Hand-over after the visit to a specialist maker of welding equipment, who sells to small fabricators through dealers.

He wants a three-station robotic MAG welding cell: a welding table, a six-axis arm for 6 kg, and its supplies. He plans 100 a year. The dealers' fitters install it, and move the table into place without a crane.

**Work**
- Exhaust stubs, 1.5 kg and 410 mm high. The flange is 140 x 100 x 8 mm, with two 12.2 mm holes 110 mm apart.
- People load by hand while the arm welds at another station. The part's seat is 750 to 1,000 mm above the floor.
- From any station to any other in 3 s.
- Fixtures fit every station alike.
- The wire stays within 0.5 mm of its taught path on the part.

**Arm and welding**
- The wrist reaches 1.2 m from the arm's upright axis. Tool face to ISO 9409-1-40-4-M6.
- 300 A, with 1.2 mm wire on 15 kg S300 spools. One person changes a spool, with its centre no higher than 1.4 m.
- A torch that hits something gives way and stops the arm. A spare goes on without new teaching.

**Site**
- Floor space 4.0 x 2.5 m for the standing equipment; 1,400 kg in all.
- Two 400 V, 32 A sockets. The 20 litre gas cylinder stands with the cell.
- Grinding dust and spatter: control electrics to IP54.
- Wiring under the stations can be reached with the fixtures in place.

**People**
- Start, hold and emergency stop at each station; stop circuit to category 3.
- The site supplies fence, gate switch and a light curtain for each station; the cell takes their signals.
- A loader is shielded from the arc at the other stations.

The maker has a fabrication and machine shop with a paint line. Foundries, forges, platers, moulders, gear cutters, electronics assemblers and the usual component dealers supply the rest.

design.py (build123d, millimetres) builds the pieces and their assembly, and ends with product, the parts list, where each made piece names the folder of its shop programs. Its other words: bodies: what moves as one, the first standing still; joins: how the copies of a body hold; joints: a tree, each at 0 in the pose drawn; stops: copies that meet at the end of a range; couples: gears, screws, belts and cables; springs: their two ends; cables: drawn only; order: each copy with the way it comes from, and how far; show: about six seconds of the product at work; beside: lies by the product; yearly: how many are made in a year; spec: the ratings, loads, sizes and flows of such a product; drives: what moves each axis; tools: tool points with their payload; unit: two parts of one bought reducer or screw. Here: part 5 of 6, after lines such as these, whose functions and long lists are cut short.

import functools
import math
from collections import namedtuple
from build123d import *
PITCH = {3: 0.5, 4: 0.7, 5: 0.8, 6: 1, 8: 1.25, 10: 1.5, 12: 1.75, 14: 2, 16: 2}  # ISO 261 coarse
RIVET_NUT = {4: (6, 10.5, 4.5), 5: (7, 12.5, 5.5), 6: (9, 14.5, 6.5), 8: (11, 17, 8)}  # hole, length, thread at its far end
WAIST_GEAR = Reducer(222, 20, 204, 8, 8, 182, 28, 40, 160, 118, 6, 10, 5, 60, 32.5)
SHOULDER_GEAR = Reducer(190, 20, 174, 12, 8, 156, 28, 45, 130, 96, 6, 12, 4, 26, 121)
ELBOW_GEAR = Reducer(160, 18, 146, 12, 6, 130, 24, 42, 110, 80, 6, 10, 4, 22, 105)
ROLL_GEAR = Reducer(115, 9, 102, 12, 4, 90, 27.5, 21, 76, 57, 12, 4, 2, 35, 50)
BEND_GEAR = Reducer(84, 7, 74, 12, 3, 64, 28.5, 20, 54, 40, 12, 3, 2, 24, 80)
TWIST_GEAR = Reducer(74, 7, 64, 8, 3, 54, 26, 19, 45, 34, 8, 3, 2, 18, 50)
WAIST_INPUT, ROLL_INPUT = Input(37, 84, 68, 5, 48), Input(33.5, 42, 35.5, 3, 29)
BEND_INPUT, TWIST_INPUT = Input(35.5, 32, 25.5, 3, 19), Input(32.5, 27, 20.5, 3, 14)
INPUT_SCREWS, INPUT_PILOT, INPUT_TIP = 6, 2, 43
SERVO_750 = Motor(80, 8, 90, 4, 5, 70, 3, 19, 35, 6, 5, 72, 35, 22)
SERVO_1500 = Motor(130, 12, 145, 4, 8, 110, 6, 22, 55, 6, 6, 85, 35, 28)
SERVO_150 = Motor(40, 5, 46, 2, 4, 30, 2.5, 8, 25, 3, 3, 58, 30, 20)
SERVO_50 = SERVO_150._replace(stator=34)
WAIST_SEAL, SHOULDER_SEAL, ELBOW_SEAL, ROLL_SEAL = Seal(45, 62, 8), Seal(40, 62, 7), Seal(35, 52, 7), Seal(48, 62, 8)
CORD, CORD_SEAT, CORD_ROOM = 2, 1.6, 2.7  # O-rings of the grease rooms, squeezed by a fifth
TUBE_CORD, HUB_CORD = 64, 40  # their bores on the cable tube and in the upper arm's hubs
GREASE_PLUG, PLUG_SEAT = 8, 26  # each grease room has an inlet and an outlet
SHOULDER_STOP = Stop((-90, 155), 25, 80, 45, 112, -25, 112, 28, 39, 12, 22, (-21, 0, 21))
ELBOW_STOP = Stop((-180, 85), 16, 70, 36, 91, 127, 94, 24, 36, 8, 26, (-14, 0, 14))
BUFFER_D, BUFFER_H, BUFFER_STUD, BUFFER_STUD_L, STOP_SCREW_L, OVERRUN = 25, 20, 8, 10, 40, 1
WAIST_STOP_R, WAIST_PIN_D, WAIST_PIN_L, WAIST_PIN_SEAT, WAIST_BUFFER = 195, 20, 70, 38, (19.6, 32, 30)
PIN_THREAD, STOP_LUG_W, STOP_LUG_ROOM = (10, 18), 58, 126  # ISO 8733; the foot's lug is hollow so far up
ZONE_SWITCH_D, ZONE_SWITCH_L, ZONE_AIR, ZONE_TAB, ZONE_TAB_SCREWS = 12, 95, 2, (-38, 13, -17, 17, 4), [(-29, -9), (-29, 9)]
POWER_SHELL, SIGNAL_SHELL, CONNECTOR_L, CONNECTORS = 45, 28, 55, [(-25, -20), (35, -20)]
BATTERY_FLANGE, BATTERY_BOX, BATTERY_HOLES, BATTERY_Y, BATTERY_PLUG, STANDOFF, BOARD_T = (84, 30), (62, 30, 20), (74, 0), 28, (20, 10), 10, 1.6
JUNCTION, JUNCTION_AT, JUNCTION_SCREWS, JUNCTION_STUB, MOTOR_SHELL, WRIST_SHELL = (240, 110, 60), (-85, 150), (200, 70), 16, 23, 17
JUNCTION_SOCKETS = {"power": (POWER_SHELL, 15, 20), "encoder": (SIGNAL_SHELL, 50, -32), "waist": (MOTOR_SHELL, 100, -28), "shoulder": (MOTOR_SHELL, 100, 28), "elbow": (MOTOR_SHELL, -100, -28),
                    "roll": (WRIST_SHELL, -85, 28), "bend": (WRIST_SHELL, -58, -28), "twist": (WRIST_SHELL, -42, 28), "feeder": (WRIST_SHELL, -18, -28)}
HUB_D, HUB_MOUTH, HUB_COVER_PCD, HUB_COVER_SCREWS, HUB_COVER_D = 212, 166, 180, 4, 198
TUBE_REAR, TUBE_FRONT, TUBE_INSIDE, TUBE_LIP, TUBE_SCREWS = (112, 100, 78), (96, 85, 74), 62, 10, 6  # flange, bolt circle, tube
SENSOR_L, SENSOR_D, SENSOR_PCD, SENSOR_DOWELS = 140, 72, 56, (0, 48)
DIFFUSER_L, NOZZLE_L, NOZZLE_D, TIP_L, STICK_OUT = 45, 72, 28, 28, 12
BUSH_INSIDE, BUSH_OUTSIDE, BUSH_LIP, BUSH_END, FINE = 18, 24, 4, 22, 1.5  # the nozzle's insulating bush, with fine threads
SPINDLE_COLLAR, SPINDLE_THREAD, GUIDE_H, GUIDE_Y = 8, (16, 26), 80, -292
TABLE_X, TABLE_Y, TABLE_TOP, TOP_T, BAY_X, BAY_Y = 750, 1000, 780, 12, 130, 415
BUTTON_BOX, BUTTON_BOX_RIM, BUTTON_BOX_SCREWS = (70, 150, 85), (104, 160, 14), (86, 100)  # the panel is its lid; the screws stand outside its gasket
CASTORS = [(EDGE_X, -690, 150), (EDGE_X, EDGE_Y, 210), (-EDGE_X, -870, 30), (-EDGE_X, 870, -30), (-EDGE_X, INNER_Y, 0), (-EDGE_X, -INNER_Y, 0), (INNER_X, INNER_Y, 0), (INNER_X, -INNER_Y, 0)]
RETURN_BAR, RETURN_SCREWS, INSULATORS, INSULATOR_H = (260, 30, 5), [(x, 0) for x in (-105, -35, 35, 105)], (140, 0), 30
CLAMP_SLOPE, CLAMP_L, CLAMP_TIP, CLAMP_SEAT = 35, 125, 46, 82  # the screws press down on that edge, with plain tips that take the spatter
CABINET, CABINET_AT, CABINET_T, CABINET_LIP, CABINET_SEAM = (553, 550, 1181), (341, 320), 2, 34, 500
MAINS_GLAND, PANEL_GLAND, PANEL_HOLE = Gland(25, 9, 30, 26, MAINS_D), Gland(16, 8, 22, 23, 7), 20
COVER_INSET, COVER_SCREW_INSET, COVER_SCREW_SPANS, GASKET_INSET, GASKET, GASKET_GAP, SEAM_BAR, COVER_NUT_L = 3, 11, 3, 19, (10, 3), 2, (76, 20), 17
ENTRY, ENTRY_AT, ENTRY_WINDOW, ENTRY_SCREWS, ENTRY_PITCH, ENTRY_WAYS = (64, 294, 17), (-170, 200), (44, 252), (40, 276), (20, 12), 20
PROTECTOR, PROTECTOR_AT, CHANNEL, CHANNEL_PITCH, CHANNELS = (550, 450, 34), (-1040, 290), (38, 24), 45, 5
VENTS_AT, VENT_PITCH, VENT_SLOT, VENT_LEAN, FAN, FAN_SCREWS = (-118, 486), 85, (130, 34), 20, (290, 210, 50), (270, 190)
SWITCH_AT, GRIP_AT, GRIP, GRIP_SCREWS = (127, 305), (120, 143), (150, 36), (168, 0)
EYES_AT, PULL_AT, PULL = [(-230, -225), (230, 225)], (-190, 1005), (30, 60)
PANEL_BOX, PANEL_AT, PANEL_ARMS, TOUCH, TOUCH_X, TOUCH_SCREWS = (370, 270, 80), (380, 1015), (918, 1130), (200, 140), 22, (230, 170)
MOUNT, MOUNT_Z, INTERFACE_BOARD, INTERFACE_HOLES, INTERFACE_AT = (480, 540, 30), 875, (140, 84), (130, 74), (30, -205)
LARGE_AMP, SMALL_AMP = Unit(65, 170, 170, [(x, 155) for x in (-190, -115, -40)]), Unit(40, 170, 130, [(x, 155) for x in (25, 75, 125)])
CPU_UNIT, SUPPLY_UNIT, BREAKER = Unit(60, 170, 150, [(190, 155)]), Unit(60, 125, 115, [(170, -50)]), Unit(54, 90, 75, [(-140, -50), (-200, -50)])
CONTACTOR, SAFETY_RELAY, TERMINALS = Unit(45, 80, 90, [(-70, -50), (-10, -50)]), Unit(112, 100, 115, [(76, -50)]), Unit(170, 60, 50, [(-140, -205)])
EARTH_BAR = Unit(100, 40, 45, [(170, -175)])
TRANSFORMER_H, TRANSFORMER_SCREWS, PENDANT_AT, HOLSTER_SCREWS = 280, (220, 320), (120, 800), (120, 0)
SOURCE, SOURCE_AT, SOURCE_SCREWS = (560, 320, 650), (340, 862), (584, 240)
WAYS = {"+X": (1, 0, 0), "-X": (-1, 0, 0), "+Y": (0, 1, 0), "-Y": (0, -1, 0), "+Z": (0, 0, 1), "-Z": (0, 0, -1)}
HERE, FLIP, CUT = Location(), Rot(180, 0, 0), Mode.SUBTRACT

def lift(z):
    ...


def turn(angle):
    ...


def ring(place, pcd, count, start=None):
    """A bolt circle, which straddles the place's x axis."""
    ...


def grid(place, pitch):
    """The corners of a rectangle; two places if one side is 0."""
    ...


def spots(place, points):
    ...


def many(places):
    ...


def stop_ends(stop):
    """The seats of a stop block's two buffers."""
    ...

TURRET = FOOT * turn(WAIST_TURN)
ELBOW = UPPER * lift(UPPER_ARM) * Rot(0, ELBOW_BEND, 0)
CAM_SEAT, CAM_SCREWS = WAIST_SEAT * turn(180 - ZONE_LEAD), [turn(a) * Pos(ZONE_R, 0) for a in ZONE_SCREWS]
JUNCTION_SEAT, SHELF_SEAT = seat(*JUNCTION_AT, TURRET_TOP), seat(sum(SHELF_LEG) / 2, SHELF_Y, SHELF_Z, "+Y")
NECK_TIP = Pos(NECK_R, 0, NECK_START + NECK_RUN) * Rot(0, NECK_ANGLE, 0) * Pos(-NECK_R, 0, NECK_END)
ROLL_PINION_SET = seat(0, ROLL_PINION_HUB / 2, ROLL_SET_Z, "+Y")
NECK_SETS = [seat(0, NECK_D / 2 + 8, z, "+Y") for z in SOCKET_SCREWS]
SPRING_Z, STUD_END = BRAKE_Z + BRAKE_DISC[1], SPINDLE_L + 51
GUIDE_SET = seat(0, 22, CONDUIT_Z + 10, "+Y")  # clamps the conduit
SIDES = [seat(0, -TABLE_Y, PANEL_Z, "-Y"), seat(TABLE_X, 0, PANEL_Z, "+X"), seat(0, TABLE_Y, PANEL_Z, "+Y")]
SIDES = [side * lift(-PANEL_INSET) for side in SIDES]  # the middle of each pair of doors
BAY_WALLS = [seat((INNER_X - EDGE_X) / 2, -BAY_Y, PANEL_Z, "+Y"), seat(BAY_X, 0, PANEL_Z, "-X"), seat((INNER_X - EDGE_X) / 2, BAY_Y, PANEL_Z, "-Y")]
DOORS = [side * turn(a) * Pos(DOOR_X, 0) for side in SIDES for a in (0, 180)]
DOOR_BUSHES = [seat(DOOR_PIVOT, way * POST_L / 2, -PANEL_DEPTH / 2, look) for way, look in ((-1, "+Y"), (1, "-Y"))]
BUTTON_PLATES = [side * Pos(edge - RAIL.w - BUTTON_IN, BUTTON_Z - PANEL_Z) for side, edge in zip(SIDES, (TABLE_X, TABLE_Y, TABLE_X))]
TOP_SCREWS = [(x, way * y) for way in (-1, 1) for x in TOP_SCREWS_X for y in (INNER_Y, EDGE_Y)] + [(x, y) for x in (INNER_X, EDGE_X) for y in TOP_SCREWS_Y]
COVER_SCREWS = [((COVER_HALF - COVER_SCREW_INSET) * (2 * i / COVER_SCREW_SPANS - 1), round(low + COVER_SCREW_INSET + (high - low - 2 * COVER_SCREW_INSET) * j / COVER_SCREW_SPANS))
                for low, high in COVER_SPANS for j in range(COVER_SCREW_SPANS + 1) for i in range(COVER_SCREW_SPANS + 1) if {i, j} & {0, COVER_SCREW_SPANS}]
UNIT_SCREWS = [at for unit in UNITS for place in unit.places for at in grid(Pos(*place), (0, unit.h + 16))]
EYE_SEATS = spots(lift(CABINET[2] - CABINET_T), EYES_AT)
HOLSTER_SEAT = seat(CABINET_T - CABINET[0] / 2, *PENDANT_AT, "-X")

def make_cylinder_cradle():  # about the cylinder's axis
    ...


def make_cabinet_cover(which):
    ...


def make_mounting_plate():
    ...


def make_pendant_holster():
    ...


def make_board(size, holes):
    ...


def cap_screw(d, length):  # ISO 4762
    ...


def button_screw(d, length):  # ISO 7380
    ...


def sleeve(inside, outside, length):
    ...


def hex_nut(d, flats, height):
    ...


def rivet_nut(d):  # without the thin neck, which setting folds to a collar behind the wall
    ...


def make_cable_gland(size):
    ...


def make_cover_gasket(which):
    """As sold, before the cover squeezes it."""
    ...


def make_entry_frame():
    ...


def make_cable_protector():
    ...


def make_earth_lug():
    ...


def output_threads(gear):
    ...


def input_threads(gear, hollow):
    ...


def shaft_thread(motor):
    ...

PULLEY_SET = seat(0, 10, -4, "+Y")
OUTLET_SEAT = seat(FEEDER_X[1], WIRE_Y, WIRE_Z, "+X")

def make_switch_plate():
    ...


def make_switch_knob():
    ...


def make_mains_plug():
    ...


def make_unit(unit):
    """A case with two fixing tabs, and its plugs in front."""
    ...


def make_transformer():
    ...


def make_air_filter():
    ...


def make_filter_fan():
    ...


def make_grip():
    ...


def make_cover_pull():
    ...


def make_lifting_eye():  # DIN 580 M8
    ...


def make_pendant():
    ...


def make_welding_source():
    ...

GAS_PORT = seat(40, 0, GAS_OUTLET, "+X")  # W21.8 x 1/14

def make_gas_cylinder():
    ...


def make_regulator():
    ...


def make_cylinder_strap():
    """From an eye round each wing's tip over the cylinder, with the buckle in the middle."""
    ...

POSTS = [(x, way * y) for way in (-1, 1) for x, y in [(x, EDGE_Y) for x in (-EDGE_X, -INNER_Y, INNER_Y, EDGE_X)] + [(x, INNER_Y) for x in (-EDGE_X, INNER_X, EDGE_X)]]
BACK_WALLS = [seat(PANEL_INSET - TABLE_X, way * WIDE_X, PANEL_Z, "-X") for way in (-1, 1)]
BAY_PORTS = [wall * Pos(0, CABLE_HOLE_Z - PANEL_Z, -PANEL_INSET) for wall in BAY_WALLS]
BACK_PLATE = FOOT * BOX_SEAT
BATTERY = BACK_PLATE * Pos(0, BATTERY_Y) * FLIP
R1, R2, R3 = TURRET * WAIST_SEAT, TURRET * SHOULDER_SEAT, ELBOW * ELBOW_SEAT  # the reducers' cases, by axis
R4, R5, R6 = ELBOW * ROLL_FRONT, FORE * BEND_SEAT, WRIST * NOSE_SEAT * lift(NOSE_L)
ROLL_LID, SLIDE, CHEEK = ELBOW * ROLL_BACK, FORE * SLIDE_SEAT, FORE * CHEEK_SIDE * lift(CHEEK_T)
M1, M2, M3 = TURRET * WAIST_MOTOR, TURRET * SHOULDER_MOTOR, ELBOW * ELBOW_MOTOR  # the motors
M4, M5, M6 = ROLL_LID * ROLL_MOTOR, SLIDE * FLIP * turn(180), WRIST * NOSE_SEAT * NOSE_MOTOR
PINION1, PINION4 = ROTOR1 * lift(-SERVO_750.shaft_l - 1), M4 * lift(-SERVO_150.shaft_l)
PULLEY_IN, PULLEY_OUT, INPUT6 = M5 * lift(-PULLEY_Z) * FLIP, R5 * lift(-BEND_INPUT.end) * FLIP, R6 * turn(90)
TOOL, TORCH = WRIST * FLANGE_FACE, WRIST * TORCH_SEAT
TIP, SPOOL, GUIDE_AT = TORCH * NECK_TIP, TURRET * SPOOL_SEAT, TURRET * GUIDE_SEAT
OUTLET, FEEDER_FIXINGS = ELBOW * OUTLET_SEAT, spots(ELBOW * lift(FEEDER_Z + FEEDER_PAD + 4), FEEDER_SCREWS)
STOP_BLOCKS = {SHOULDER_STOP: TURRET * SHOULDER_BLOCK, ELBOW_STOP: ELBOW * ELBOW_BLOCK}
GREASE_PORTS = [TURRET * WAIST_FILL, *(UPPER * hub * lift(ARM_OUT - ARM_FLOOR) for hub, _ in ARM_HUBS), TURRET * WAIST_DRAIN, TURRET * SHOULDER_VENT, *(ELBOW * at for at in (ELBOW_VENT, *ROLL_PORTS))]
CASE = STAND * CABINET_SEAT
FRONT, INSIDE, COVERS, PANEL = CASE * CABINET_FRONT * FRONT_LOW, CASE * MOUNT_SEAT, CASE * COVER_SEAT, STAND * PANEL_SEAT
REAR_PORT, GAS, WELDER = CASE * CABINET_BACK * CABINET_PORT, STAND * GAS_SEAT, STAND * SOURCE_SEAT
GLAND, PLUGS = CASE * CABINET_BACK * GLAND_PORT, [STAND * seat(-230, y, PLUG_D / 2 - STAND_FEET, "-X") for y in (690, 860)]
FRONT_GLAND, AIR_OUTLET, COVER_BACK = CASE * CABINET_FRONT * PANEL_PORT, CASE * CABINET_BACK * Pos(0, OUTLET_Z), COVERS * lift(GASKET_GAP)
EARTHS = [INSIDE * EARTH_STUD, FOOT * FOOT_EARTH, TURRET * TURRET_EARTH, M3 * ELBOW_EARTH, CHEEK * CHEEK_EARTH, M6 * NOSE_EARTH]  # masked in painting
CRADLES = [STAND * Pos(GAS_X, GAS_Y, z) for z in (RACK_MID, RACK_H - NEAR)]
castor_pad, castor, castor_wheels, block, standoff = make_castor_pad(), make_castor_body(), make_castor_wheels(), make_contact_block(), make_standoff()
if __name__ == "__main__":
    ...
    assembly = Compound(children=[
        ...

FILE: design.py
        COVER_BACK * make_cover_gasket(0),  # Lower cover gasket-1
        COVER_BACK * make_cover_gasket(1),  # Upper cover gasket-1
        COVER_BACK * make_cabinet_cover(0),  # Lower cabinet cover-1
        COVER_BACK * make_cabinet_cover(1),  # Upper cabinet cover-1
        *[at * button_screw(5, 16) for at in spots(COVER_BACK * lift(CABINET_T), COVER_SCREWS)],  # Cabinet cover screw
        COVER_BACK * Pos(*PULL_AT, CABINET_T) * make_cover_pull(),  # Cover pull-1
        *[CASE * at * turn(45) * make_lifting_eye() for at in EYE_SEATS],  # Lifting eye
        *[CASE * at * lift(-2 * CABINET_T) * sleeve(8.4, 24, CABINET_T) for at in EYE_SEATS],  # Eye washer
        *[CASE * at * lift(-2 * CABINET_T) * FLIP * hex_nut(8, 13, 6.8) for at in EYE_SEATS],  # Eye nut
        INSIDE * make_mounting_plate(),  # Mounting plate-1
        *[at * make_unit(LARGE_AMP) for at in spots(INSIDE, LARGE_AMP.places)],  # Main amplifier
        *[at * make_unit(SMALL_AMP) for at in spots(INSIDE, SMALL_AMP.places)],  # Wrist amplifier
        *[at * make_unit(CPU_UNIT) for at in spots(INSIDE, CPU_UNIT.places)],  # Motion controller
        *[at * make_unit(SUPPLY_UNIT) for at in spots(INSIDE, SUPPLY_UNIT.places)],  # Power supply
        INSIDE * Pos(*BREAKER.places[0]) * make_unit(BREAKER),  # Circuit breaker-1
        INSIDE * Pos(*BREAKER.places[1]) * make_unit(BREAKER),  # Mains breaker-1
        *[at * make_unit(CONTACTOR) for at in spots(INSIDE, CONTACTOR.places)],  # Contactor
        *[at * make_unit(SAFETY_RELAY) for at in spots(INSIDE, SAFETY_RELAY.places)],  # Safety relay
        *[at * make_unit(TERMINALS) for at in spots(INSIDE, TERMINALS.places)],  # Terminal strip
        *[at * make_unit(EARTH_BAR) for at in spots(INSIDE, EARTH_BAR.places)],  # Earth bar
        *[at * rivet_nut(5) for at in grid(REAR_PORT, ENTRY_SCREWS) + grid(CASE * HOLSTER_SEAT, HOLSTER_SCREWS)],  # Rivet nut M5
        *[at * rivet_nut(4) for at in grid(PANEL * Pos(TOUCH_X, 0), TOUCH_SCREWS) + grid(FRONT * Pos(*GRIP_AT), GRIP_SCREWS)],  # Rivet nut M4
        *[at * make_earth_lug() for at in EARTHS],  # Earth lug
        *[at * lift(1) * sleeve(4.3, 8, 1) for at in EARTHS],  # Earth lock washer
        *[at * lift(2) * cap_screw(4, 8) for at in EARTHS],  # Earth screw
        GLAND * make_cable_gland(MAINS_GLAND),  # Cable gland-1
        GLAND * lift(-CABINET_T) * FLIP * hex_nut(MAINS_GLAND.d, MAINS_GLAND.flats, 5),  # Gland nut-1
        FRONT_GLAND * make_cable_gland(PANEL_GLAND),  # Panel gland-1
        FRONT_GLAND * lift(-CABINET_T) * FLIP * hex_nut(PANEL_GLAND.d, PANEL_GLAND.flats, 5),  # Panel gland nut-1
        REAR_PORT * make_entry_frame(),  # Cable entry-1
        *[at * cap_screw(5, 30) for at in grid(REAR_PORT * lift(ENTRY[2]), ENTRY_SCREWS)],  # Entry screw
        Pos(*PROTECTOR_AT) * make_cable_protector(),  # Cable protector-1
        *[INSIDE * at * lift(2) * button_screw(4, 8) for at in UNIT_SCREWS],  # Unit screw
        INSIDE * Pos(*INTERFACE_AT, STANDOFF) * make_board(INTERFACE_BOARD, INTERFACE_HOLES),  # Interface board-1
        *[at * sleeve(8.4, 24, CABINET_T) for at in grid(CASE, TRANSFORMER_SCREWS)],  # Floor washer
        CASE * lift(2 * CABINET_T) * make_transformer(),  # Transformer-1
        *[at * cap_screw(8, 16) for at in grid(CASE * lift(2 * CABINET_T + 4), TRANSFORMER_SCREWS)],  # Transformer screw
        FRONT * Pos(*VENTS_AT, -CABINET_T) * make_filter_fan(),  # Filter fan-1
        AIR_OUTLET * lift(-CABINET_T) * make_air_filter(),  # Outlet filter-1
        *[at * button_screw(4, 12) for vent in (FRONT * Pos(*VENTS_AT), AIR_OUTLET) for at in grid(vent, FAN_SCREWS)],  # Fan screw
        *[at * button_screw(4, 16) for at in grid(FRONT * Pos(*GRIP_AT, 4), GRIP_SCREWS)],  # Grip screw
        FRONT * Pos(*GRIP_AT) * make_grip(),  # Recessed grip-1
        FRONT * Pos(*SWITCH_AT) * make_switch_plate(),  # Main switch plate-1
        FRONT * Pos(*SWITCH_AT) * make_switch_knob(),  # Main switch knob-1
        FRONT * Pos(*SWITCH_AT, -CABINET_T) * FLIP * block,  # Main switch-1
        CASE * HOLSTER_SEAT * make_pendant_holster(),  # Pendant holster-1
        *[at * button_screw(5, 16) for at in grid(CASE * HOLSTER_SEAT * lift(CABINET_T), HOLSTER_SCREWS)],  # Holster screw
        CASE * HOLSTER_SEAT * Pos(0, -95.5, 5.5) * make_pendant(),  # Teach pendant-1
        WELDER * make_welding_source(),  # Welding source-1
        *[at * cap_screw(8, 12) for at in grid(WELDER * lift(4), SOURCE_SCREWS)],  # Source screw
        GAS * make_gas_cylinder(),  # Gas cylinder-1
        GAS * GAS_PORT * make_regulator(),  # Gas regulator-1
        *[at * make_cylinder_cradle() for at in CRADLES],  # Cylinder cradle
        *[at * make_cylinder_strap() for at in CRADLES],  # Cylinder strap
        *[at * make_mains_plug() for at in PLUGS],  # Mains plug
    ])


# ================================================================ product
def point(place, *offset):
    return [round(v, 3) for v in (place * Pos(*offset) if offset else place).position]


def along(place, way=(0, 0, 1)):
    return [round(v, 6) for v in ((place * Pos(*WAYS.get(way, way))).position - place.position).normalized()]


def threads(places, d, depth, male=False, pitch=None):
    return [{"male": male, "d": d, "pitch": pitch or PITCH[d], "from": point(at), "to": point(at, 0, 0, -depth)} for at in many(places)]


def each(name, count, first=1):
    return [f"{name}-{k}" for k in range(first, first + count)]


def made(material, finish, *names):
    return {name: {"folder": name.lower().replace(" ", "_"), "material": material, "finish": finish} for name in names}


def bought(name, material, finish, grams, **more):
    return {"bought": name, "material": material, "finish": finish, "grams": grams, **more}


def standard(name, *uses):
    return {use: {"bought": name} for use in uses}


def servo(watts, motor, rating, grams):
    name = f"AC servo motor {watts} W 200 V, {rating}, with shaft seal, 24 V spring brake, 17-bit absolute encoder and keyed angle plug"
    return {f"Servo {watts} stator": bought(name, "aluminium", "black paint", 0.55 * grams), f"Servo {watts} rotor": bought(name, "steel", "bright steel", 0.22 * grams, threads=threads(*shaft_thread(motor))),
            f"Servo {watts} brake": bought(name, "steel", "dark grey paint", 0.19 * grams), f"Servo {watts} encoder": bought(name, "PA6", "black plastic", 0.03 * grams),
            f"Servo {watts} plug": bought(name, "PA6", "black plastic", 0.01 * grams)}


def reducer(axis, name, gear, grams, hollow=None):
    output, shaft = ("carrier", "reducer input" if hollow else "input gear") if "cycloidal" in name else ("output", "reducer input")
    return {f"{axis} reducer case": bought(name, "alloy steel", "grey steel", grams[0]), f"{axis} reducer {output}": bought(name, "bearing steel", "bright steel", grams[1], threads=threads(*output_threads(gear))),
            f"{axis} {shaft}": bought(name, "alloy steel", "bright steel", grams[2], threads=threads(*input_threads(gear, hollow)) if hollow else [])}


S235, DC01, A356, AL6061 = "mild steel S235", "steel DC01", "aluminium A356", "aluminium 6061-T6"
FRAME_GREY, WHITE, BLUE, NAVY, ARM_WHITE = "#c4c4c2 paint", "#f6f7f4 paint", "#0a94fa paint", "#35608f paint", "#e4e4e2 paint"
CASTOR_NAME, KNOB_NAME = "levelling castor, twin 58 wheels, M12 stem, 300 kg", "lockable rotary knob with detents at off and on, 22 mm fixing"
SPOOL_NAME, TOUCH_NAME = "welding wire 1.2 mm on an S300 spool, 15 kg", "touch panel 8 inch 24 V 8 W, picture 172 x 108, for a 201 x 141 cut-out"
OPERATOR_THREAD, BLOCK_THREAD = threads(HERE, 22, 16, True, 1.5), threads(FLIP, 22, 14, pitch=1.5)
RING_PITCH = {POWER_SHELL: 1.5, SIGNAL_SHELL: 1.5, MOTOR_SHELL: 1, WRIST_SHELL: 1}
PIECES = {
    **made(S235, FRAME_GREY, "Side sill", "Front sill", "Back sill", "Bay sill", "Cross sill", "Castor pad", "Pedestal base", "Pedestal column", "Pedestal top", "Screen foot", "Screen post"),
    **made(S235, "#dededc paint", "Post", "Side rail", "Front rail", "Back rail", "Bay rail", "Far bay rail", "Cross rail"),
    **made(DC01, WHITE, "Narrow panel", "Narrow button panel", "Wide panel", "Wide button panel", "Bay panel", "Door", "Stand roof", "Low roof", "Cabinet shell", "Cabinet front", "Cabinet back", "Seam bar", "Pendant holster"),
    **made(DC01, "#a594a8 paint", "Lower cabinet cover", "Upper cabinet cover"), **made(DC01, "#6fa9b8 paint", "Panel box", "Panel back"),
    **made(DC01, "#0a8a0e paint", "Screen"), **made(DC01, "#3c3c3e paint", "Button plate"), **made(DC01, FRAME_GREY, "Mounting plate"),
    **made(S235, BLUE, "Near top plate", "Middle top plate", "Far top plate"),
    **made(S235, NAVY, "Stand post", "Low post", "Rack post", "Stand rail", "Low rail", "Rack rail", "Panel arm", "Stand floor", "Low floor", "Rack floor", "Cylinder cradle"),
    **made(S235, "black paint", "Door handle"), **made(S235, "#b4b3ae paint", "Spool upright", "Torch bracket"),
    **made(S235, "zinc steel", "Fixture plate", "Connector plate", "Slide plate", "Spool washer", "Pinion washer"), **made("steel C45", "zinc steel", "Nest"),
    **made("cast iron", "#1d1d20 paint", "Foot", "Turret"), **made(S235, "#1d1d20 paint", "Zone cam", "Zone tab"), **made(A356, "#333336 paint", "Waist hood"), **made("spring steel", "zinc steel", "Spool spring"),
    **made(S235, "#333336 paint", "Outrigger flange", "Outrigger arm", "Outrigger post", "Outrigger cap", "Harness bridge", "Junction shelf"),
    **made(A356, "#a9a9a7 paint", "Upper arm"), **made(A356, ARM_WHITE, "Elbow housing", "Wrist fork", "Wrist body"),
    **made(AL6061, ARM_WHITE, "Forearm collar", "Forearm tube", "Fork cheek", "Wrist nose", "Roll plate"), **made(AL6061, "aluminium", "Riser"),
    **made("steel C45", "blackened steel", "Cable tube", "Wrist pivot", "Twist coupling", "Tool flange", "Bracket spigot", "Spool spindle", "Shoulder stop block", "Elbow stop block"),
    **made("stainless steel 304", "stainless steel", "Guard tube"),
    **made("alloy steel 42CrMo4", "bright steel", "Waist wheel", "Waist pinion", "Roll shaft", "Roll pinion", "Wire inlet"),
    **made("ABS", "#969694 plastic", "Hub cover"), **made("ABS", "#626466 plastic", "Belt cover", "Cable cover"), **made("ABS", "#e4e4e2 plastic", "Roll cover"),
    **made("brass C360", "brass", "Door bush", "Gas diffuser"), **made("copper", "copper", "Return bar", "Torch neck"), **made("copper", "#55565a paint", "Gas nozzle"),
    **made("acetal (POM)", "black plastic", "Wire guide", "Feeder pad", "Guard bush", "Collar bush", "Tube liner"), **made("phenolic laminate", "black plastic", "Neck sleeve"),
    **made("FR4", "green", "Interface board"),
    "Battery box": bought("sealed encoder battery box 62 x 30 x 20, IP65, with 3.6 V lithium AA cell and lead", "ABS", "black plastic", 45),
    **servo(750, SERVO_750, "2.4 N m, 6000 rpm", 3100), **servo(1000, SERVO_1500, "4.8 N m, 4000 rpm", 7100),
    **servo(150, SERVO_150, "0.48 N m, 6000 rpm", 800), **servo(50, SERVO_50, "0.16 N m, 6000 rpm", 550),
    **reducer("Waist", "hollow cycloidal reducer 32.5 to 1, 490 N m, with angular contact pair and seals", WAIST_GEAR, (7200, 6300, 1100), WAIST_INPUT),
    **reducer("Shoulder", "cycloidal reducer 121 to 1, 600 N m, with angular contact pair and seal", SHOULDER_GEAR, (4700, 4300, 420)),
    **reducer("Elbow", "cycloidal reducer 105 to 1, 412 N m, with angular contact pair and seal", ELBOW_GEAR, (3300, 2900, 260)),
    **reducer("Roll", "strain wave reducer, size 25 high-torque hollow unit with crossed rollers, 50 to 1, 51 N m", ROLL_GEAR, (1450, 490, 140), ROLL_INPUT),
    **reducer("Bend", "strain wave reducer, size 17 high-torque hollow unit with crossed rollers, 80 to 1, 29 N m", BEND_GEAR, (680, 200, 120), BEND_INPUT),
    **reducer("Twist", "strain wave reducer, size 14 hollow unit with crossed rollers, 50 to 1, 5.4 N m", TWIST_GEAR, (480, 160, 70), TWIST_INPUT),
    **standard("ISO4762 M3x8", "Roll shaft screw", "Pulley screw", "Coupling screw"), **standard("ISO4762 M3x12", "Flange screw"),
    **standard("ISO4762 M3x14", "Bend case screw", "Bend output screw", "Twist case screw"), **standard("ISO4762 M4x8", "Earth screw"),
    **standard("ISO4762 M4x12", "Wrist motor screw", "Slide screw"), **standard("ISO4762 M4x16", "Roll case screw", "Roll output screw"), **standard("ISO4762 M4x40", "Nose screw"),
    **standard("ISO4762 M5x12", "Connector plate screw", "Lead clip screw", "Zone tab screw"), **standard("ISO4762 M5x16", "Pinion screw", "Servo 750 screw", "Sensor screw"), **standard("ISO4762 M5x55", "Elbow gear screw"),
    **standard("ISO4762 M5x20", "Waist wheel screw", "Roll plate screw", "Forearm screw", "Cheek screw"), **standard("ISO4762 M5x30", "Entry screw"),
    **standard("ISO4762 M6x14", "Hood screw"), **standard("ISO4762 M6x16", "Bracket screw"), **standard("ISO4762 M6x25", "Feeder screw"),
    **standard("ISO4762 M6x30", "Elbow case screw"), **standard("ISO4762 M6x55", "Shoulder gear screw"),
    **standard("ISO4762 M8x12", "Source screw"), **standard("ISO4762 M8x40", "Elbow block screw"), **standard("ISO4762 M8x16", "Insulator screw", "Screen foot screw", "Transformer screw", "Shelf bolt"),
    **standard("ISO4762 M8x20", "Upright screw", "Return bar screw", "Lug screw"), **standard("ISO4762 M8x25", "Servo 1000 screw"), **standard("ISO4762 M8x35", "Waist case screw", "Shoulder case screw"),
    **standard("ISO4762 M10x30", "Elbow carrier screw"), **standard("ISO4762 M10x35", "Waist carrier screw"),
    **standard("ISO4762 M12x30", "Outrigger bolt"), **standard("ISO4762 M12x35", "Shoulder carrier screw", "Fixture bolt"),
    **standard("ISO4762 M12x40", "Shoulder block screw"), **standard("ISO4762 M16x45", "Foot bolt"), "Spindle screw": {"bought": "ISO4762 M16x30", "finish": "blackened steel"},
    **standard("ISO7380 M3x6", "Board screw"), **standard("ISO7380 M3x10", "Wrist pivot screw"), **standard("ISO7380 M4x8", "Unit screw"), **standard("ISO7380 M4x10", "Hub cover screw"),
    **standard("ISO7380 M4x12", "Roll cover screw", "Side cover screw", "Fan screw", "Button box screw"), **standard("ISO7380 M4x16", "Touch panel screw", "Grip screw"), **standard("ISO7380 M4x20", "Catch screw"),
    **standard("ISO7380 M5x10", "Bridge screw"), **standard("ISO7380 M5x12", "Guide screw", "Junction screw"), **standard("ISO7380 M5x16", "Cabinet cover screw", "Holster screw"),
    **standard("ISO7380 M6x12", "Handle screw", "Screen anchor screw"), **standard("ISO7380 M6x20", "Screen screw"), **standard("ISO7380 M6x25", "Door pivot screw"),
    **standard("ISO10642 M8x30", "Top screw"), **standard("ISO10642 M5x16", "Zone cam screw"), **standard("ISO10642 M8x35", "Riser screw"), **standard("ISO4032 M8", "Return bar nut", "Eye nut"), **standard("ISO4026 M6x16", "Conduit set screw"),
    **standard("ISO4026 M3x6", "Hub set screw"), **standard("ISO4026 M6x8", "Neck set screw"),
    **standard("ISO2338 12x30", "Locating pin", "Fixture dowel", "Foot dowel"), **standard("ISO2338 5x20", "Cheek dowel", "Forearm dowel", "Sensor dowel", "Spindle pin"), **standard("ISO2338 6x16", "Flange dowel"),
    **standard("ISO7089 M6", "Feeder washer"), **standard("ISO7089 M10", "Elbow carrier washer"), **standard("ISO7089 M12", "Shoulder carrier washer", "Spool nut washer"), **standard("ISO7040 M12", "Spool nut"),
    **standard(f"ORING {TUBE_CORD}x{CORD}", "Tube O-ring"), **standard(f"ORING {HUB_CORD}x{CORD}", "Hub O-ring"),
    **{f"{axis} O-ring": {"bought": f"ORING {gear.body}x{CORD}"} for axis, gear in (("Waist", WAIST_GEAR), ("Shoulder", SHOULDER_GEAR), ("Elbow", ELBOW_GEAR))},
    **{f"{axis} seal": bought("rotary shaft seal {} x {} x {}, NBR".format(*seal), "rubber NBR", "black rubber", 25) for axis, seal in (("Waist", WAIST_SEAL), ("Shoulder", SHOULDER_SEAL), ("Elbow", ELBOW_SEAL))},
    "Roll seal": bought("rotary shaft seal {} x {} x {}, FKM".format(*ROLL_SEAL), "rubber FKM", "black rubber", 25),
    "Roll bearing outer": bought("ball bearing 6809 2RS, 45 x 58 x 7", "bearing steel", "bright steel", 25), "Roll bearing inner": bought("ball bearing 6809 2RS, 45 x 58 x 7", "bearing steel", "bright steel", 15),
    "Bend bearing outer": bought("ball bearing 6808 2RS, 40 x 52 x 7", "bearing steel", "bright steel", 21), "Bend bearing inner": bought("ball bearing 6808 2RS, 40 x 52 x 7", "bearing steel", "bright steel", 12),
    "Waist stop pin": bought("pull dowel pin 20 m6 x 70 with inner thread and air flat, unhardened steel, ISO 8733", "steel", "bright steel", 158, threads=threads(lift(WAIST_PIN_L), *PIN_THREAD)),
    "Waist buffer": bought("urethane spring sleeve 20 x 32 x 30, 90 Shore A", "polyurethane rubber", "black rubber", 18),
    "Shoulder stop pin": bought("hardened dowel pin 25 m6 x 80, steel", "bearing steel", "bright steel", 305),
    "Grease plug": bought("screw plug M8 x 8 with hexagon head and captive seal", "steel", "zinc steel", 8, threads=threads(HERE, GREASE_PLUG, 8, True)),
    "Arm stop pin": bought("hardened dowel pin 16 m6 x 70, steel, ISO 8734", "bearing steel", "bright steel", 110),
    "Stop buffer": bought("stop buffer 25 x 20, urethane on a steel plate with M8 stud", "polyurethane", "black rubber", 22, threads=threads(HERE, BUFFER_STUD, BUFFER_STUD_L, True)),
    "Motor pulley": bought("timing pulley HTD 3M, 40 teeth, bore 8 with keyway", "aluminium 6061", "aluminium", 42, threads=threads(PULLEY_SET, 3, 6)),
    "Bend pulley": bought("timing pulley HTD 3M, 40 teeth, flange mounting", "aluminium 6061", "aluminium", 22),
    "Belt": bought("timing belt HTD 3M, 9 wide, 420 long", "rubber", "black rubber", 8, flexible=True),
    "Harness junction": bought("wired connector box 240 x 110 x 60, IP65, with nine keyed circular sockets and an earth stud, 250 V 20 A", "aluminium", "#333336 paint", 1500,
                               threads=threads(grid(FLIP, JUNCTION_SCREWS), 5, 10)
                               + [thread for d, u, v in JUNCTION_SOCKETS.values() for thread in threads(Pos(u, v, JUNCTION[2] + JUNCTION_STUB), d, 13, True, RING_PITCH[d])]),
    **{piece: bought(f"keyed circular cable plug {kind}, with cable clamp", "aluminium", "black paint", grams, threads=threads(lift(JUNCTION_STUB), d, 12, pitch=RING_PITCH[d])) for piece, d, kind, grams in (
        ("Power trunk plug", POWER_SHELL, "shell 28, 37 ways, 250 V 13 A", 170), ("Signal trunk plug", SIGNAL_SHELL, "M28, 37 ways, 50 V 5 A", 70),
        ("Main lead plug", MOTOR_SHELL, "M23, 4 power and 9 signal ways, 250 V 20 A", 50), ("Wrist lead plug", WRIST_SHELL, "M17, 4 power and 9 signal ways, 250 V 6 A", 30))},
    "Zone switch": bought("fail-safe inductive switch M12 x 1, 24 V, two test-pulsed outputs, on within 4 and off beyond 6, PL d, with its plug", "stainless steel", "stainless steel", 45,
                          threads=threads(lift(-5), ZONE_SWITCH_D, 50, True, 1)),
    "Zone switch nut": bought("thin nut M12 x 1", "brass", "nickel", 4.5, threads=threads(FLIP, ZONE_SWITCH_D, 4, pitch=1)),
    "Arm connector": bought("keyed circular connector, shell 28, 37 ways, 250 V 13 A, with its cable plug and cable clamps", "aluminium", "black paint", 320, threads=threads(HERE, POWER_SHELL, 22, True, 1.5)),
    "Signal connector": bought("keyed circular connector M28, 37 ways, 50 V 5 A, with its cable plug and cable clamps", "aluminium", "black paint", 130, threads=threads(HERE, SIGNAL_SHELL, 22, True, 1.5)),
    "Connector nut": bought("panel nut M45 x 1.5", "brass", "nickel", 32, threads=threads(FLIP, POWER_SHELL, 5, pitch=1.5)),
    "Signal connector nut": bought("panel nut M28 x 1.5", "brass", "nickel", 15, threads=threads(FLIP, SIGNAL_SHELL, 5, pitch=1.5)),
    "Feeder bush": bought("insulating shoulder bush for M6, 8.8 x 7", "PA6-GF30", "black plastic", 1),
    "Standoff": bought("hexagon standoff M3 x 10, male and female", "brass", "brass", 2, threads=threads(HERE, 3, 5, True) + threads(lift(STANDOFF), 3, 7)),
    "Wire feeder": bought("robot wire feeder 24 V 60 W, four rolls, with CAN speed control, reverse and gas valve", "PA6", "#18191b plastic", 2900, threads=threads(OUTLET_SEAT, 16, 12)),
    "Feeder outlet": bought("central connector of the torch cable, 350 A", "PA6", "#5c1216 plastic", 100, threads=threads(HERE, 16, 10, True)),
    "Spool": bought(SPOOL_NAME, "PS", "#1b2022 plastic", 700), "Wire coil": bought(SPOOL_NAME, "steel", "copper", 15000),
    "Brake felt": bought("self-adhesive felt washer 52 x 80 x 3", "felt", "grey felt", 3),
    "Sensor diamond pin": bought("diamond locating pin, head 5 g6 x 10 with lands of 0.8, shank 4 m6 x 7, hardened steel", "bearing steel", "bright steel", 1.7),
    "Collision sensor": bought("robot torch body 350 A with collision sensor 24 V, insulated flange and stem, and sealed, indexed neck socket", "aluminium", "#6e0f10 paint", 1000,
                               threads=threads(ring(HERE, SENSOR_PCD, 4), 5, 12) + threads([at * lift(-2) for at in NECK_SETS], 6, 6)),
    "Neck jacket": bought("insulating sleeving 20 x 2, glass braid in silicone, 260 C, 4 kV", "silicone", "#3a3a3c rubber", 55), "Screw cap": bought("blanking cap for a 6.2 hole", "silicone", "black rubber", 0.3),
    "Nozzle bush": bought("nozzle insulator for 350 A torches, M18 x 1.5 in M24 x 1.5, mica ceramic, 500 C", "ceramic", "dark grey", 11,
                          threads=threads(lift(BUSH_END), BUSH_INSIDE, BUSH_END, pitch=FINE) + threads(lift(BUSH_END), BUSH_OUTSIDE, 15, True, FINE)),
    "Contact tip": bought("contact tip M6 for 1.2 mm wire", "copper", "copper", 10, threads=threads(HERE, 6, 8, True)),
    "Levelling castor": bought(CASTOR_NAME, "aluminium", "#cfcdc6 paint", 650, threads=threads(FLIP, 12, 11, True)), "Castor wheels": bought(CASTOR_NAME, "PA6", "black plastic", 150),
    "Grommet": bought("rubber grommet for a 60 hole", "rubber", "black rubber", 9), "Tube cap": bought("ribbed plug for 40 x 40 x 3 tube", "LDPE", "grey plastic", 9),
    "Door catch": bought("double magnetic catch 90 x 16, 40 N a door", "ABS", "white plastic", 35),
    "Emergency stop": bought("emergency stop button 22 mm, twist release, 24 V", "PA6", "#8c1616 plastic", 28, threads=OPERATOR_THREAD),
    "Push button": bought("push button 22 mm, momentary, 24 V", "PA6", "#2c3430 plastic", 18, threads=OPERATOR_THREAD),
    "Stop contact block": bought("contact block 2 NC, positive opening to IEC 60947-5-1 annex K, 24 V 6 A, with 22 mm fixing collar", "PA6", "red plastic", 32, threads=BLOCK_THREAD),
    "Contact block": bought("contact block 1 NO + 1 NC, 24 V 6 A, with 22 mm fixing collar", "PA6", "grey plastic", 32, threads=BLOCK_THREAD),
    "Button box": bought("rear box 150 x 70 x 85 for three 22 mm buttons, IP54, with gasket and two sealed cable entries", "ABS", "grey plastic", 280, threads=threads(grid(HERE, BUTTON_BOX_SCREWS), 4, 12)),
    "Main switch plate": bought(KNOB_NAME, "PA6", "#c9c9c4 plastic", 35, threads=OPERATOR_THREAD), "Main switch knob": bought(KNOB_NAME, "PA6", "#c9c9c4 plastic", 25),
    "Main switch": bought("three-pole main switch 400 V 20 A, 22 mm fixing", "PA6", "grey plastic", 120, threads=BLOCK_THREAD),

    "Clamp screw": bought("star knob thrust screw M12 x 125 with long brass tip", "steel", "#5a4632 plastic", 150, threads=threads(lift(CLAMP_L), 12, CLAMP_L - CLAMP_TIP, True)),
    "Workpiece": bought("exhaust stub, tacked for welding", "steel", "#8f8650 paint", 1500, prop=True),
    "Touch panel": bought(TOUCH_NAME, "ABS", "#b4b2bc plastic", 900), "Touch screen": bought(TOUCH_NAME, "glass", "#e2f4dc plastic", 100),
    "Main amplifier": bought("servo amplifier 200 V 1 kW, 7 A, 21 A peak, with brake output", "PC V0", "dark grey plastic", 1600),
    "Wrist amplifier": bought("servo amplifier 200 V 200 W, 1.6 A, 5.9 A peak, with brake output", "PC V0", "dark grey plastic", 800),
    "Motion controller": bought("six-axis motion controller 24 V 30 W, with servo bus, two CAN ports for welding and a two-channel speed monitor", "PC V0", "light grey plastic", 1200),
    "Power supply": bought("power supply 200 V to 24 V 240 W, fused and current-limited", "aluminium", "aluminium", 1000),
    "Circuit breaker": bought("three-pole circuit breaker 230 V 20 A", "PA6 V0", "white plastic", 350),
    "Mains breaker": bought("three-pole circuit breaker 400 V 10 A, curve D", "PA6 V0", "white plastic", 350),
    "Contactor": bought("three-pole contactor 230 V 25 A, 24 V coil, with mirror contact", "PA6 V0", "grey plastic", 400),
    "Safety relay": bought("configurable safety relay 24 V, category 4, 36 inputs with test pulses, six redundant outputs 6 A and two safe signal outputs", "PA6 V0", "yellow plastic", 750),
    "Transformer": bought("three-phase transformer 400 V delta to 200 V star, 6 kVA, with covered terminals for phases, star point and earth", "steel", "dark grey paint", 55000),
    "Filter fan": bought("filter fan 24 V 12 W, IP54, with mat and gasket", "ABS V0", "white plastic", 900, threads=threads(grid(HERE, FAN_SCREWS), 4, 12)),
    "Outlet filter": bought("outlet filter 290 x 210, IP54, with mat and gasket", "ABS V0", "white plastic", 350, threads=threads(grid(HERE, FAN_SCREWS), 4, 12)),
    **{f"{which} cover gasket": bought(f"self-adhesive EPDM foam tape 10 x 3, {metres} m", "foam", "black rubber", 4 * metres) for which, metres in (("Lower", 1.9), ("Upper", 2.3))},
    "Cover rivet nut": bought("closed blind rivet nut M5, spacer head 2 high, sheet 0.5-3, steel", "steel", "zinc steel", 3.6, threads=threads(lift(-6), 5, COVER_NUT_L - 8)),
    "Cable entry": bought("split cable entry frame, IP54, 20 ways, with a strain relief grommet or a blank in each", "PA6", "black plastic", 280),
    "Cable protector": bought("drop-over floor cable protector 550 x 450 x 34, five channels", "polyurethane", "black rubber", 4800),
    "Earth bar": bought("protective earth terminal bar, 14 ways, 10 mm2", "PA6 V0", "#9ab820 plastic", 140),
    "Recessed grip": bought("recessed grip 184 x 50, closed, with sealing lip", "ABS", "#d4d4d0 plastic", 55),
    "Teach pendant": bought("teach pendant 24 V, 7 inch, with emergency stop, enabling switch and teach/automatic key switch, each of two channels", "ABS", "dark grey plastic", 980),
    "Welding source": bought("inverter welding source 400 V 18 kVA, 60 to 350 A, with CAN robot interface, two-channel stop input, lockable breaker, fan and cable gland", "steel", "#d9d2dc paint", 55000),
    "Gas cylinder": bought("20 litre shielding gas cylinder with valve, 150 bar", "steel", "#ead9c2 paint", 38000, threads=threads(GAS_PORT, 21.8, 14, True, 1.814)),
    "Gas regulator": bought("gas regulator with two gauges, flow meter and push-in outlet", "brass", "chrome", 1300, threads=threads(HERE, 21.8, 12, pitch=1.814)),
    "Cylinder strap": bought("cylinder strap 25 mm with two eyes and a cam buckle", "fabric", "#35608f fabric", 70),
    **dict.fromkeys(("Floor washer", "Eye washer"), bought("large washer ISO 7093 M8, 8.4 x 24 x 2", "steel", "zinc steel", 6)),
    "Lifting eye": bought("lifting eye bolt DIN 580 M8, 140 kg", "steel", "#a8323a paint", 55, threads=threads(HERE, 8, 13, True)),
    "Cover pull": bought("snap-in flush pull for a 30 x 60 opening, closed, with sealing lip", "ABS V0", "black plastic", 12),
    "Bar insulator": bought("stand-off insulator 30 x 30, M8 stud and insert", "bakelite", "red plastic", 55, threads=threads(HERE, 8, 10, True) + threads(lift(INSULATOR_H), 8, 14)),
    "Cable lug": bought("tube cable lug 50 mm2, M8", "copper", "tin", 18),
    **{f"Rivet nut M{d}": bought(f"blind rivet nut M{d}, countersunk head, sheet 1.5-4, steel", "steel", "zinc steel", hole**2 * length / 400, threads=threads(lift(thread - length), d, thread))
       for d, (hole, length, thread) in RIVET_NUT.items()},
    "Earth lug": bought("ring lug 6 mm2, M4", "copper", "tin", 2), "Earth lock washer": bought("serrated lock washer DIN 6798 A4.3", "spring steel", "zinc steel", 0.3),
    "Cable gland": bought("cable gland M25 x 1.5 with strain relief", "PA6", "grey plastic", 14, threads=threads(HERE, MAINS_GLAND.d, MAINS_GLAND.thread, True, 1.5)),
    "Gland nut": bought("lock nut M25 x 1.5", "PA6", "grey plastic", 2, threads=threads(FLIP, MAINS_GLAND.d, 5, pitch=1.5)),
    "Panel gland": bought("cable gland M16 x 1.5 with strain relief", "PA6", "grey plastic", 7, threads=threads(HERE, PANEL_GLAND.d, PANEL_GLAND.thread, True, 1.5)),
    "Panel gland nut": bought("lock nut M16 x 1.5", "PA6", "grey plastic", 1.2, threads=threads(FLIP, PANEL_GLAND.d, 5, pitch=1.5)),
    "Panel grommet": bought("rubber membrane grommet for a 20 hole", "rubber", "black rubber", 2.5),
    "Hood bush": bought("split rubber cable insert 16 x 18 for a 10 lead", "rubber", "black rubber", 4), "Port bush": bought("split rubber cable grip 50, five ways", "rubber", "black rubber", 22),
    "Waist grommet": bought("split rubber grommet 42 with strain relief, four ways", "rubber", "black rubber", 16), "Lead clip": bought("P-clip 22 mm, rubber-lined steel, M5", "steel", "zinc steel", 10.5),
    "Mains plug": bought("IEC 60309 plug 400 V 32 A, five poles", "PA6", "#b8261e plastic", 260),
    "Terminal strip": bought("three-level terminal strip, 96 ways, 400 V 24 A", "PA6 V0", "grey plastic", 550),
}
# Made pieces that screw together
PIECES["Torch neck"]["threads"] = threads(NECK_TIP, 14, 18)
PIECES["Gas diffuser"]["threads"] = threads(lift(-4), 14, 10, True) + threads(lift(DIFFUSER_L), 6, 11) + threads(lift(20), BUSH_INSIDE, 20, True, FINE)
PIECES["Gas nozzle"]["threads"] = threads(lift(BUSH_LIP) * FLIP, BUSH_OUTSIDE, 21, pitch=FINE)
PIECES["Wire guide"]["threads"] = threads(GUIDE_SET, 6, 16)
PIECES["Spool spindle"]["threads"] = threads(lift(STUD_END), 12, 36, True) + threads(FLIP, *SPINDLE_THREAD)

BODIES = {"cell": []}


def put(body, place, travel, *copies, way=(0, 0, 1)):
    """A step of the order: the copies come in against the place's z, and belong to that body."""
    copies = [copy for entry in copies for copy in many(entry)]
    BODIES.setdefault(body, []).extend(copy for copy in copies if copy[0] != "@")
    return {"put": copies, "from": along(place, way), "travel": travel}


def reach(place, moves, *copies):
    """A step in which the copies come round corners: the moves lead outward, in the place's axes."""
    return {"put": put("cell", place, 0, *copies)["put"], "path": [[round(v, 3) for v in (place * Pos(*move)).position - place.position] for move in moves]}


def unit(place, travel, *parts):
    """A bought unit, whose parts (body, copies) go in together."""
    return put("cell", place, travel) | {"put": [copy for body, *copies in parts for copy in put(body, place, travel, *copies)["put"]]}


def aside(name, steps, place, travel, way=(0, 0, 1)):
    return [{"group": name, "steps": steps}, put("cell", place, travel, "@" + name, way=way)]


def singly(place, travel, *copies, way=(0, 0, 1)):
    return [put("cell", place, travel, copy, way=way) for entry in copies for copy in many(entry)]


def earthed(body, place, k):
    return [put(body, place, 20, f"Earth {part}-{k}") for part in ("lug", "lock washer", "screw")]


def motor_unit(place, watts, k, body, rotor):
    return unit(place, 120, (body, [f"Servo {watts} {part}-{k}" for part in ("stator", "brake", "encoder", "plug")]), (rotor, f"Servo {watts} rotor-{k}"))


def stop_steps(body, axis, stop, first):
    place = STOP_BLOCKS[stop]
    buffers = [put(body, place * end, 15, f"Stop buffer-{k}") for k, end in enumerate(stop_ends(stop), first)]
    return [*aside(f"{axis.lower()} stop", [put(body, place, 20, f"{axis} stop block-1"), *buffers], place, 50), put(body, place, 50, each(f"{axis} block screw", len(stop.screws_at)))]


def wave_unit(place, axis, fixed, moving, driven):
    return unit(place, 80, (fixed, f"{axis} reducer case-1"), (moving, f"{axis} reducer output-1"), (driven, f"{axis} reducer input-1"))


# Panels: copy, the face it looks out of, and the posts that it is stitch-welded to from behind
PANELS = [("Narrow panel-1", SIDES[0], 1, 2), ("Narrow button panel-1", SIDES[0], 3, 4), ("Narrow panel-2", SIDES[2], 10, 11), ("Narrow button panel-2", SIDES[2], 8, 9),
          ("Wide panel-1", SIDES[1], 4, 7), ("Wide button panel-1", SIDES[1], 11, 14), ("Wide panel-2", BACK_WALLS[0], 1, 5), ("Wide panel-3", BACK_WALLS[1], 8, 12),
          ("Bay panel-1", BAY_WALLS[0], 5, 6), ("Bay panel-2", BAY_WALLS[1], 6, 13), ("Bay panel-3", BAY_WALLS[2], 12, 13)]
TOP_PLATES = ["Near top plate-1", "Middle top plate-1", "Far top plate-1"]
BAY_RAILS = ["Bay rail-1", "Far bay rail-1"]
OVER_THE_TOP = (0, TABLE_TOP, 0)
TABLE_ORDER = [
    *singly(HERE, 120, each("Side sill", 2), "Front sill-1", each("Back sill", 2), each("Bay sill", 2), each("Cross sill", 3), "Pedestal base-1", "Pedestal column-1", "Pedestal top-1"),
    put("cell", FLIP, 20, each("Castor pad", len(CASTORS))), put("cell", HERE, 60, each("Post", len(POSTS))),
    *[put("cell", face, 40, panel) for panel, face, *_ in PANELS],
    *singly(HERE, 60, each("Side rail", 2), "Front rail-1", each("Back rail", 2), BAY_RAILS, "Cross rail-1"),
    put("cell", HERE, 20, each("Rivet nut M8", len(TOP_SCREWS))), *[put("cell", leaf * at, 20, f"Rivet nut M6-{2 * k + n}") for k, leaf in enumerate(DOORS) for n, at in enumerate(DOOR_BUSHES, 1)],
    *[put("cell", FLIP, 20, f"Levelling castor-{k + 1}", f"Castor wheels-{k + 1}") for k in range(len(CASTORS))],
    *[put("cell", port, 20, f"Grommet-{k}") for k, port in enumerate(BAY_PORTS, 1)],
    *[step for k, leaf in enumerate(DOORS) for step in [
        *aside(f"hung door {k + 1}", [put(f"door {k + 1}", leaf, 30, f"Door-{k + 1}"), put(f"door {k + 1}", leaf, 30, f"Door handle-{k + 1}"), put(f"door {k + 1}", leaf * FLIP, 30, each("Handle screw", 2, 2 * k + 1)),
                                      *[put("cell", leaf * at * FLIP, 10, f"Door bush-{2 * k + n}") for n, at in enumerate(DOOR_BUSHES, 1)]], leaf, 60),
        *[reach(SIDES[k // 2], [(0, 25 * along(leaf * at)[2], 0), (40 if k % 2 == 0 else -40, 0, -100), OVER_THE_TOP], f"Door pivot screw-{2 * k + n}") for n, at in enumerate(DOOR_BUSHES, 1)]]],
    *[reach(side, [(0, -30, 0), (0, 0, -100), OVER_THE_TOP], copies) for k, side in enumerate(SIDES) for copies in (f"Door catch-{k + 1}", each("Catch screw", 2, 2 * k + 1))],
    *[step for k, at in enumerate(BUTTON_PLATES) for step in [
        put("cell", at, 20, f"Button plate-{k + 1}"), put("cell", at, 30, f"Emergency stop-{k + 1}", each("Push button", 2, 2 * k + 1)),
        reach(at, [(0, 0, -80), OVER_THE_TOP], f"Stop contact block-{k + 1}", each("Contact block", 2, 2 * k + 1)),
        reach(at, [(0, 0, -80), OVER_THE_TOP], f"Button box-{k + 1}"), put("cell", at, 20, each("Button box screw", 4, 4 * k + 1))]],
    put("cell", HERE, 20, each("Bar insulator", 2)),
    *aside("return", [put("cell", HERE, 20, "Return bar-1"), put("cell", HERE, 20, each("Cable lug", 4)), put("cell", HERE, 30, each("Return bar screw", 4)), put("cell", FLIP, 20, each("Return bar nut", 4))], HERE, 30),
    reach(HERE, [(0, 0, 50), (-TABLE_X, 0, 0)], each("Insulator screw", 2)),
    *singly(HERE, 40, TOP_PLATES),
    put("cell", HERE, 30, each("Top screw", len(TOP_SCREWS))), put("cell", HERE, 40, each("Fixture dowel", 6), each("Foot dowel", 2)),
]
WAIST_ORDER = [
    put("turret", HERE, 50, "Turret-1"), put("turret", R1, 40, "Waist stop pin-1", "Waist O-ring-1", "Grease plug-4", "Zone cam-1"), put("turret", R1, 25, each("Zone cam screw", len(CAM_SCREWS))),
    *aside("waist gear", [unit(R1, 80, ("turret", "Waist reducer case-1"), ("cell", "Waist reducer carrier-1"), ("waist input", "Waist reducer input-1")),
                          put("waist input", HERE, 30, "Waist wheel-1"), put("waist input", HERE, 30, each("Waist wheel screw", INPUT_SCREWS))], R1, 100),
    put("turret", R1, 45, each("Waist case screw", WAIST_GEAR.count)),
    *aside("foot and tube", [
        put("cell", HERE, 50, "Foot-1"), *aside("lined tube", [put("cell", HERE, 20, "Cable tube-1"), put("cell", HERE, 65, "Tube liner-1"), put("cell", FLIP, 65, "Tube liner-2")], HERE, 45),
        put("cell", HERE, 45, "Waist stop pin-2"), put("cell", HERE, 145, "Tube O-ring-1", "Waist buffer-1"),
        *[step for k in (1, 2, 3) for step in aside(f"zone {k}", singly(HERE, 40, f"Zone switch-{k}", f"Zone switch nut-{2 * k - 1}", f"Zone tab-{k}", f"Zone switch nut-{2 * k}"), HERE, 80)],
        put("cell", HERE, 20, each("Zone tab screw", 6))], R1, 145),
    put("cell", R1, 45, each("Waist carrier screw", WAIST_GEAR.out_count)), put("turret", HERE, 30, "Waist seal-1", "Grease plug-1", "Grease plug-5"),
    *aside("connector box", [put("turret", HERE, 20, "Junction shelf-1"), put("turret", HERE, 20, "Harness junction-1"), put("turret", FLIP, 20, each("Junction screw", 4))], TURRET * SHELF_SEAT, 100),
    put("turret", TURRET * SHELF_SEAT, 25, each("Shelf bolt", 2)), put("turret", HERE, 20, "Power trunk plug-1", "Signal trunk plug-1", each("Main lead plug", 3), each("Wrist lead plug", 4)),
    *earthed("turret", HERE, 3), *earthed("cell", BACK_PLATE, 2), put("turret", HERE, 30, "Harness bridge-1"), put("turret", HERE, 20, each("Bridge screw", 2), "Waist grommet-1"),
    *aside("waist motor", [motor_unit(M1, 750, 1, "turret", "waist rotor"), *[put("waist rotor", FLIP, 40, copy) for copy in ("Waist pinion-1", "Pinion washer-1", "Pinion screw-1")]], M1, 60),
    put("turret", M1, 25, each("Servo 750 screw", 4)), *aside("hood", [put("turret", HERE, 20, "Waist hood-1"), put("turret", FLIP, 25, "Hood bush-1")], HERE, 140), put("turret", HERE, 25, each("Hood screw", 4)),
    *aside("back plate", [put("cell", BACK_PLATE, 20, "Connector plate-1"), put("cell", BACK_PLATE, 40, "Arm connector-1", "Signal connector-1"), put("cell", BATTERY, 40, "Connector nut-1", "Signal connector nut-1"),
                          put("cell", BATTERY, 20, each("Standoff", 2)), put("cell", BATTERY, 30, "Battery box-1"), put("cell", BATTERY, 20, each("Board screw", 2))], BACK_PLATE, 50),
    put("cell", BACK_PLATE, 20, each("Connector plate screw", 4)),
]
SHOULDER_ORDER = [
    put("turret", R2, 30, "Shoulder O-ring-1"), unit(R2, 60, ("turret", "Shoulder reducer case-1"), ("upper arm", "Shoulder reducer carrier-1")),
    put("turret", R2, 45, each("Shoulder case screw", SHOULDER_GEAR.count)), put("turret", M2, 30, "Shoulder seal-1"), *stop_steps("turret", "Shoulder", SHOULDER_STOP, 1),
    *aside("shoulder motor", [motor_unit(M2, 1000, 1, "turret", "shoulder rotor"), *[put("shoulder rotor", R2, 70, copy) for copy in ("Shoulder input gear-1", "Shoulder gear screw-1")]], M2, 120),
    put("turret", M2, 35, each("Servo 1000 screw", 4)),
    *aside("pinned arm", [put("upper arm", R2, 30, "Upper arm-1"), put("upper arm", M2, 50, "Shoulder stop pin-1", "Arm stop pin-1", each("Hub O-ring", 2), each("Port bush", 2), "Lead clip-1"),
                          put("upper arm", M2, 20, "Lead clip screw-1")], R2, 60),
    *[put("upper arm", R2, 100, each(f"Shoulder carrier {part}", SHOULDER_GEAR.out_count)) for part in ("washer", "screw")],
]
ELBOW_ORDER = [
    put("elbow", R3, 30, "Elbow housing-1"), put("elbow", R3, 30, "Elbow O-ring-1"), unit(R3, 60, ("elbow", "Elbow reducer case-1"), ("upper arm", "Elbow reducer carrier-1")),
    put("elbow", R3, 40, each("Elbow case screw", ELBOW_GEAR.count)), put("elbow", M3, 30, "Elbow seal-1"), *earthed("elbow", M3, 4),
    *stop_steps("elbow", "Elbow", ELBOW_STOP, 3), *[put("elbow", GREASE_PORTS[k - 1], 15, f"Grease plug-{k}") for k in (6, 7, 8)],
    *aside("elbow motor", [motor_unit(M3, 750, 2, "elbow", "elbow rotor"), *[put("elbow rotor", R3, 60, copy) for copy in ("Elbow input gear-1", "Elbow gear screw-1")]], M3, 100),
    put("elbow", M3, 25, each("Servo 750 screw", 4, 5)),
    wave_unit(R4, "Roll", "elbow", "forearm", "roll input"), put("elbow", R4, 25, each("Roll case screw", ROLL_GEAR.count)), put("elbow", M4, 30, "Roll seal-1"),
    *aside("roll gear", [put("roll input", M4, 20, "Roll shaft-1"), unit(M4, 20, ("elbow", "Roll bearing outer-1"), ("roll input", "Roll bearing inner-1"))], M4, 140),
    put("roll input", M4, 140, each("Roll shaft screw", INPUT_SCREWS)),
    *aside("roll motor", [put("elbow", M4, 20, "Roll plate-1"), put("elbow", M4, 20, "Guard bush-1"), motor_unit(M4, 150, 1, "elbow", "roll rotor"), put("elbow", M4, 20, each("Wrist motor screw", 2)),
                          put("roll rotor", R4, 20, "Roll pinion-1"), put("roll rotor", PINION4 * ROLL_PINION_SET, 12, "Hub set screw-1"), put("elbow", R4, 20, "Guard tube-1")], M4, 200),
    put("elbow", M4, 30, each("Roll plate screw", 4)), put("elbow", M4, 120, "Roll cover-1"), put("elbow", M4, 20, each("Roll cover screw", 2)),
    put("forearm", R4, 30, "Forearm collar-1"), put("forearm", R4, 50, each("Roll output screw", ROLL_GEAR.out_count), "Collar bush-1", "Forearm dowel-1"),
]
NOSE_ORDER = [
    put("wrist", R6, 20, "Wrist nose-1"), *earthed("wrist", M6, 6), motor_unit(M6, 50, 1, "wrist", "twist rotor"), put("wrist", M6, 20, each("Wrist motor screw", 2, 5)),
    *aside("twist gear", [wave_unit(R6, "Twist", "wrist", "tool", "twist rotor"), put("twist rotor", M6, 20, "Twist coupling-1"), put("twist rotor", M6, 35, each("Coupling screw", INPUT_SCREWS))], R6, 70),
    put("wrist", R6, 20, each("Twist case screw", TWIST_GEAR.count)), put("tool", R6, 20, "Tool flange-1"), put("tool", R6, 20, each("Flange screw", TWIST_GEAR.out_count)), put("tool", R6, 20, "Flange dowel-1"),
]
WRIST_ORDER = [
    put("forearm", R5, 20, "Wrist fork-1"), wave_unit(R5, "Bend", "forearm", "wrist", "bend input"), put("forearm", R5, 20, each("Bend case screw", BEND_GEAR.count)),
    put("wrist", R5, 100, "Wrist body-1"), put("wrist", R5, 90, each("Bend output screw", BEND_GEAR.out_count)),
    unit(R5, 20, ("wrist", "Bend bearing outer-1"), ("forearm", "Bend bearing inner-1")),
    *[put("forearm", R5, 35, copies) for copies in (each("Cheek dowel", 2), "Fork cheek-1", each("Cheek screw", 4), "Wrist pivot-1", each("Wrist pivot screw", 4))],
    *earthed("forearm", CHEEK, 5), *aside("nose", NOSE_ORDER, R6, 120), put("wrist", R6, 80, each("Nose screw", 4)),
    *aside("bend motor", [put("forearm", M5, 20, "Slide plate-1"), motor_unit(M5, 150, 2, "forearm", "bend rotor"), put("forearm", M5, 20, each("Wrist motor screw", 2, 3)),
                          put("bend rotor", SLIDE, 30, "Motor pulley-1"), put("bend rotor", PULLEY_IN * PULLEY_SET, 12, "Hub set screw-2")], SLIDE, 125),
    put("forearm", SLIDE, 20, each("Slide screw", 4)), put("bend input", SLIDE, 20, "Bend pulley-1"), put("bend input", SLIDE, 20, each("Pulley screw", INPUT_SCREWS)),
    {"put": put("forearm", SLIDE, 0, "Belt-1")["put"], "in_place": "wound"},  # an endless belt, slipped over the pulleys while the slide is slack
    put("forearm", SLIDE, 40, "Belt cover-1"), put("forearm", SLIDE, 45, each("Side cover screw", 2)), put("forearm", R5, 30, "Cable cover-1"), put("forearm", R5, 35, each("Side cover screw", 2, 3)),
    put("forearm", M4, 20, "Forearm dowel-2"), put("forearm", M4, 20, "Forearm tube-1"), *[put("forearm", M4, 22, screw) for screw in each("Forearm screw", TUBE_SCREWS, TUBE_SCREWS + 1)],
]
ARM_ORDER = [
    *WAIST_ORDER, *SHOULDER_ORDER, *aside("elbow unit", ELBOW_ORDER, M3, 60), put("upper arm", R3, 100, each("Elbow carrier washer", ELBOW_GEAR.out_count)),
    put("upper arm", R3, 100, each("Elbow carrier screw", ELBOW_GEAR.out_count), each("Grease plug", 2, 2)),
    put("upper arm", R3, 20, each("Hub cover", 2)), put("upper arm", R3, 20, each("Hub cover screw", 2 * HUB_COVER_SCREWS)),
    *aside("wrist unit", WRIST_ORDER, R4, 30), *[put("forearm", R4, 25, screw) for screw in each("Forearm screw", TUBE_SCREWS)],
]
WELDING_ORDER = [
    *[put("elbow", ELBOW, 30, copies) for copies in ("Feeder pad-1", "Wire feeder-1", each("Feeder bush", 2), each("Feeder washer", 2), each("Feeder screw", 2))], put("elbow", OUTLET, 15, "Feeder outlet-1"),
    *aside("spool carrier", [  # in use, a spool is changed with the arm leant forward
        *[put("turret", R2, 20, f"Outrigger {part}-1") for part in ("flange", "arm", "post", "cap")], put("turret", HERE, 20, "Spool upright-1"), put("turret", HERE, 25, each("Upright screw", 4)),
        *aside("guide", [put("turret", HERE, 30, "Wire guide-1"), put("turret", FLIP, 50, "Wire inlet-1")], HERE, 30), put("turret", HERE, 20, each("Guide screw", 2)),
        put("turret", SPOOL, 20, "Spool spindle-1", "Conduit set screw-1"), put("turret", R2, 35, "Spindle screw-1"),
        put("turret", SPOOL, 20, "Spindle pin-1"), put("spool", SPOOL, 160, "Spool-1", "Wire coil-1"),
        *[put("turret", SPOOL, 60, copy) for copy in ("Brake felt-1", "Spool washer-1", "Spool spring-1", "Spool nut washer-1", "Spool nut-1")]], R2, 40),
    put("turret", R2, 35, each("Outrigger bolt", 2)),
    *aside("bracket", [put("tool", TOOL, 20, "Torch bracket-1"), put("tool", TOOL, 20, "Bracket spigot-1"), put("tool", TORCH * FLIP, 20, "Sensor dowel-1", "Sensor diamond pin-1")], TOOL, 20),
    put("tool", TOOL, 20, each("Bracket screw", 4)), put("tool", TORCH * FLIP, 70, "Collision sensor-1"), *[put("tool", TORCH, 80, copies) for copies in (each("Sensor screw", 4), "Neck sleeve-1")],
    *aside("neck", [put("tool", TORCH, 20, "Torch neck-1"), {"put": put("tool", TORCH, 0, "Neck jacket-1")["put"], "along": "Torch neck-1"}], TORCH, 80),
    *[put("tool", TORCH, 15, each(name, 2), way="+Y") for name in ("Neck set screw", "Screw cap")],
    *[put("tool", TIP, 80, copy) for copy in ("Gas diffuser-1", "Contact tip-1", "Nozzle bush-1", "Gas nozzle-1")],
]
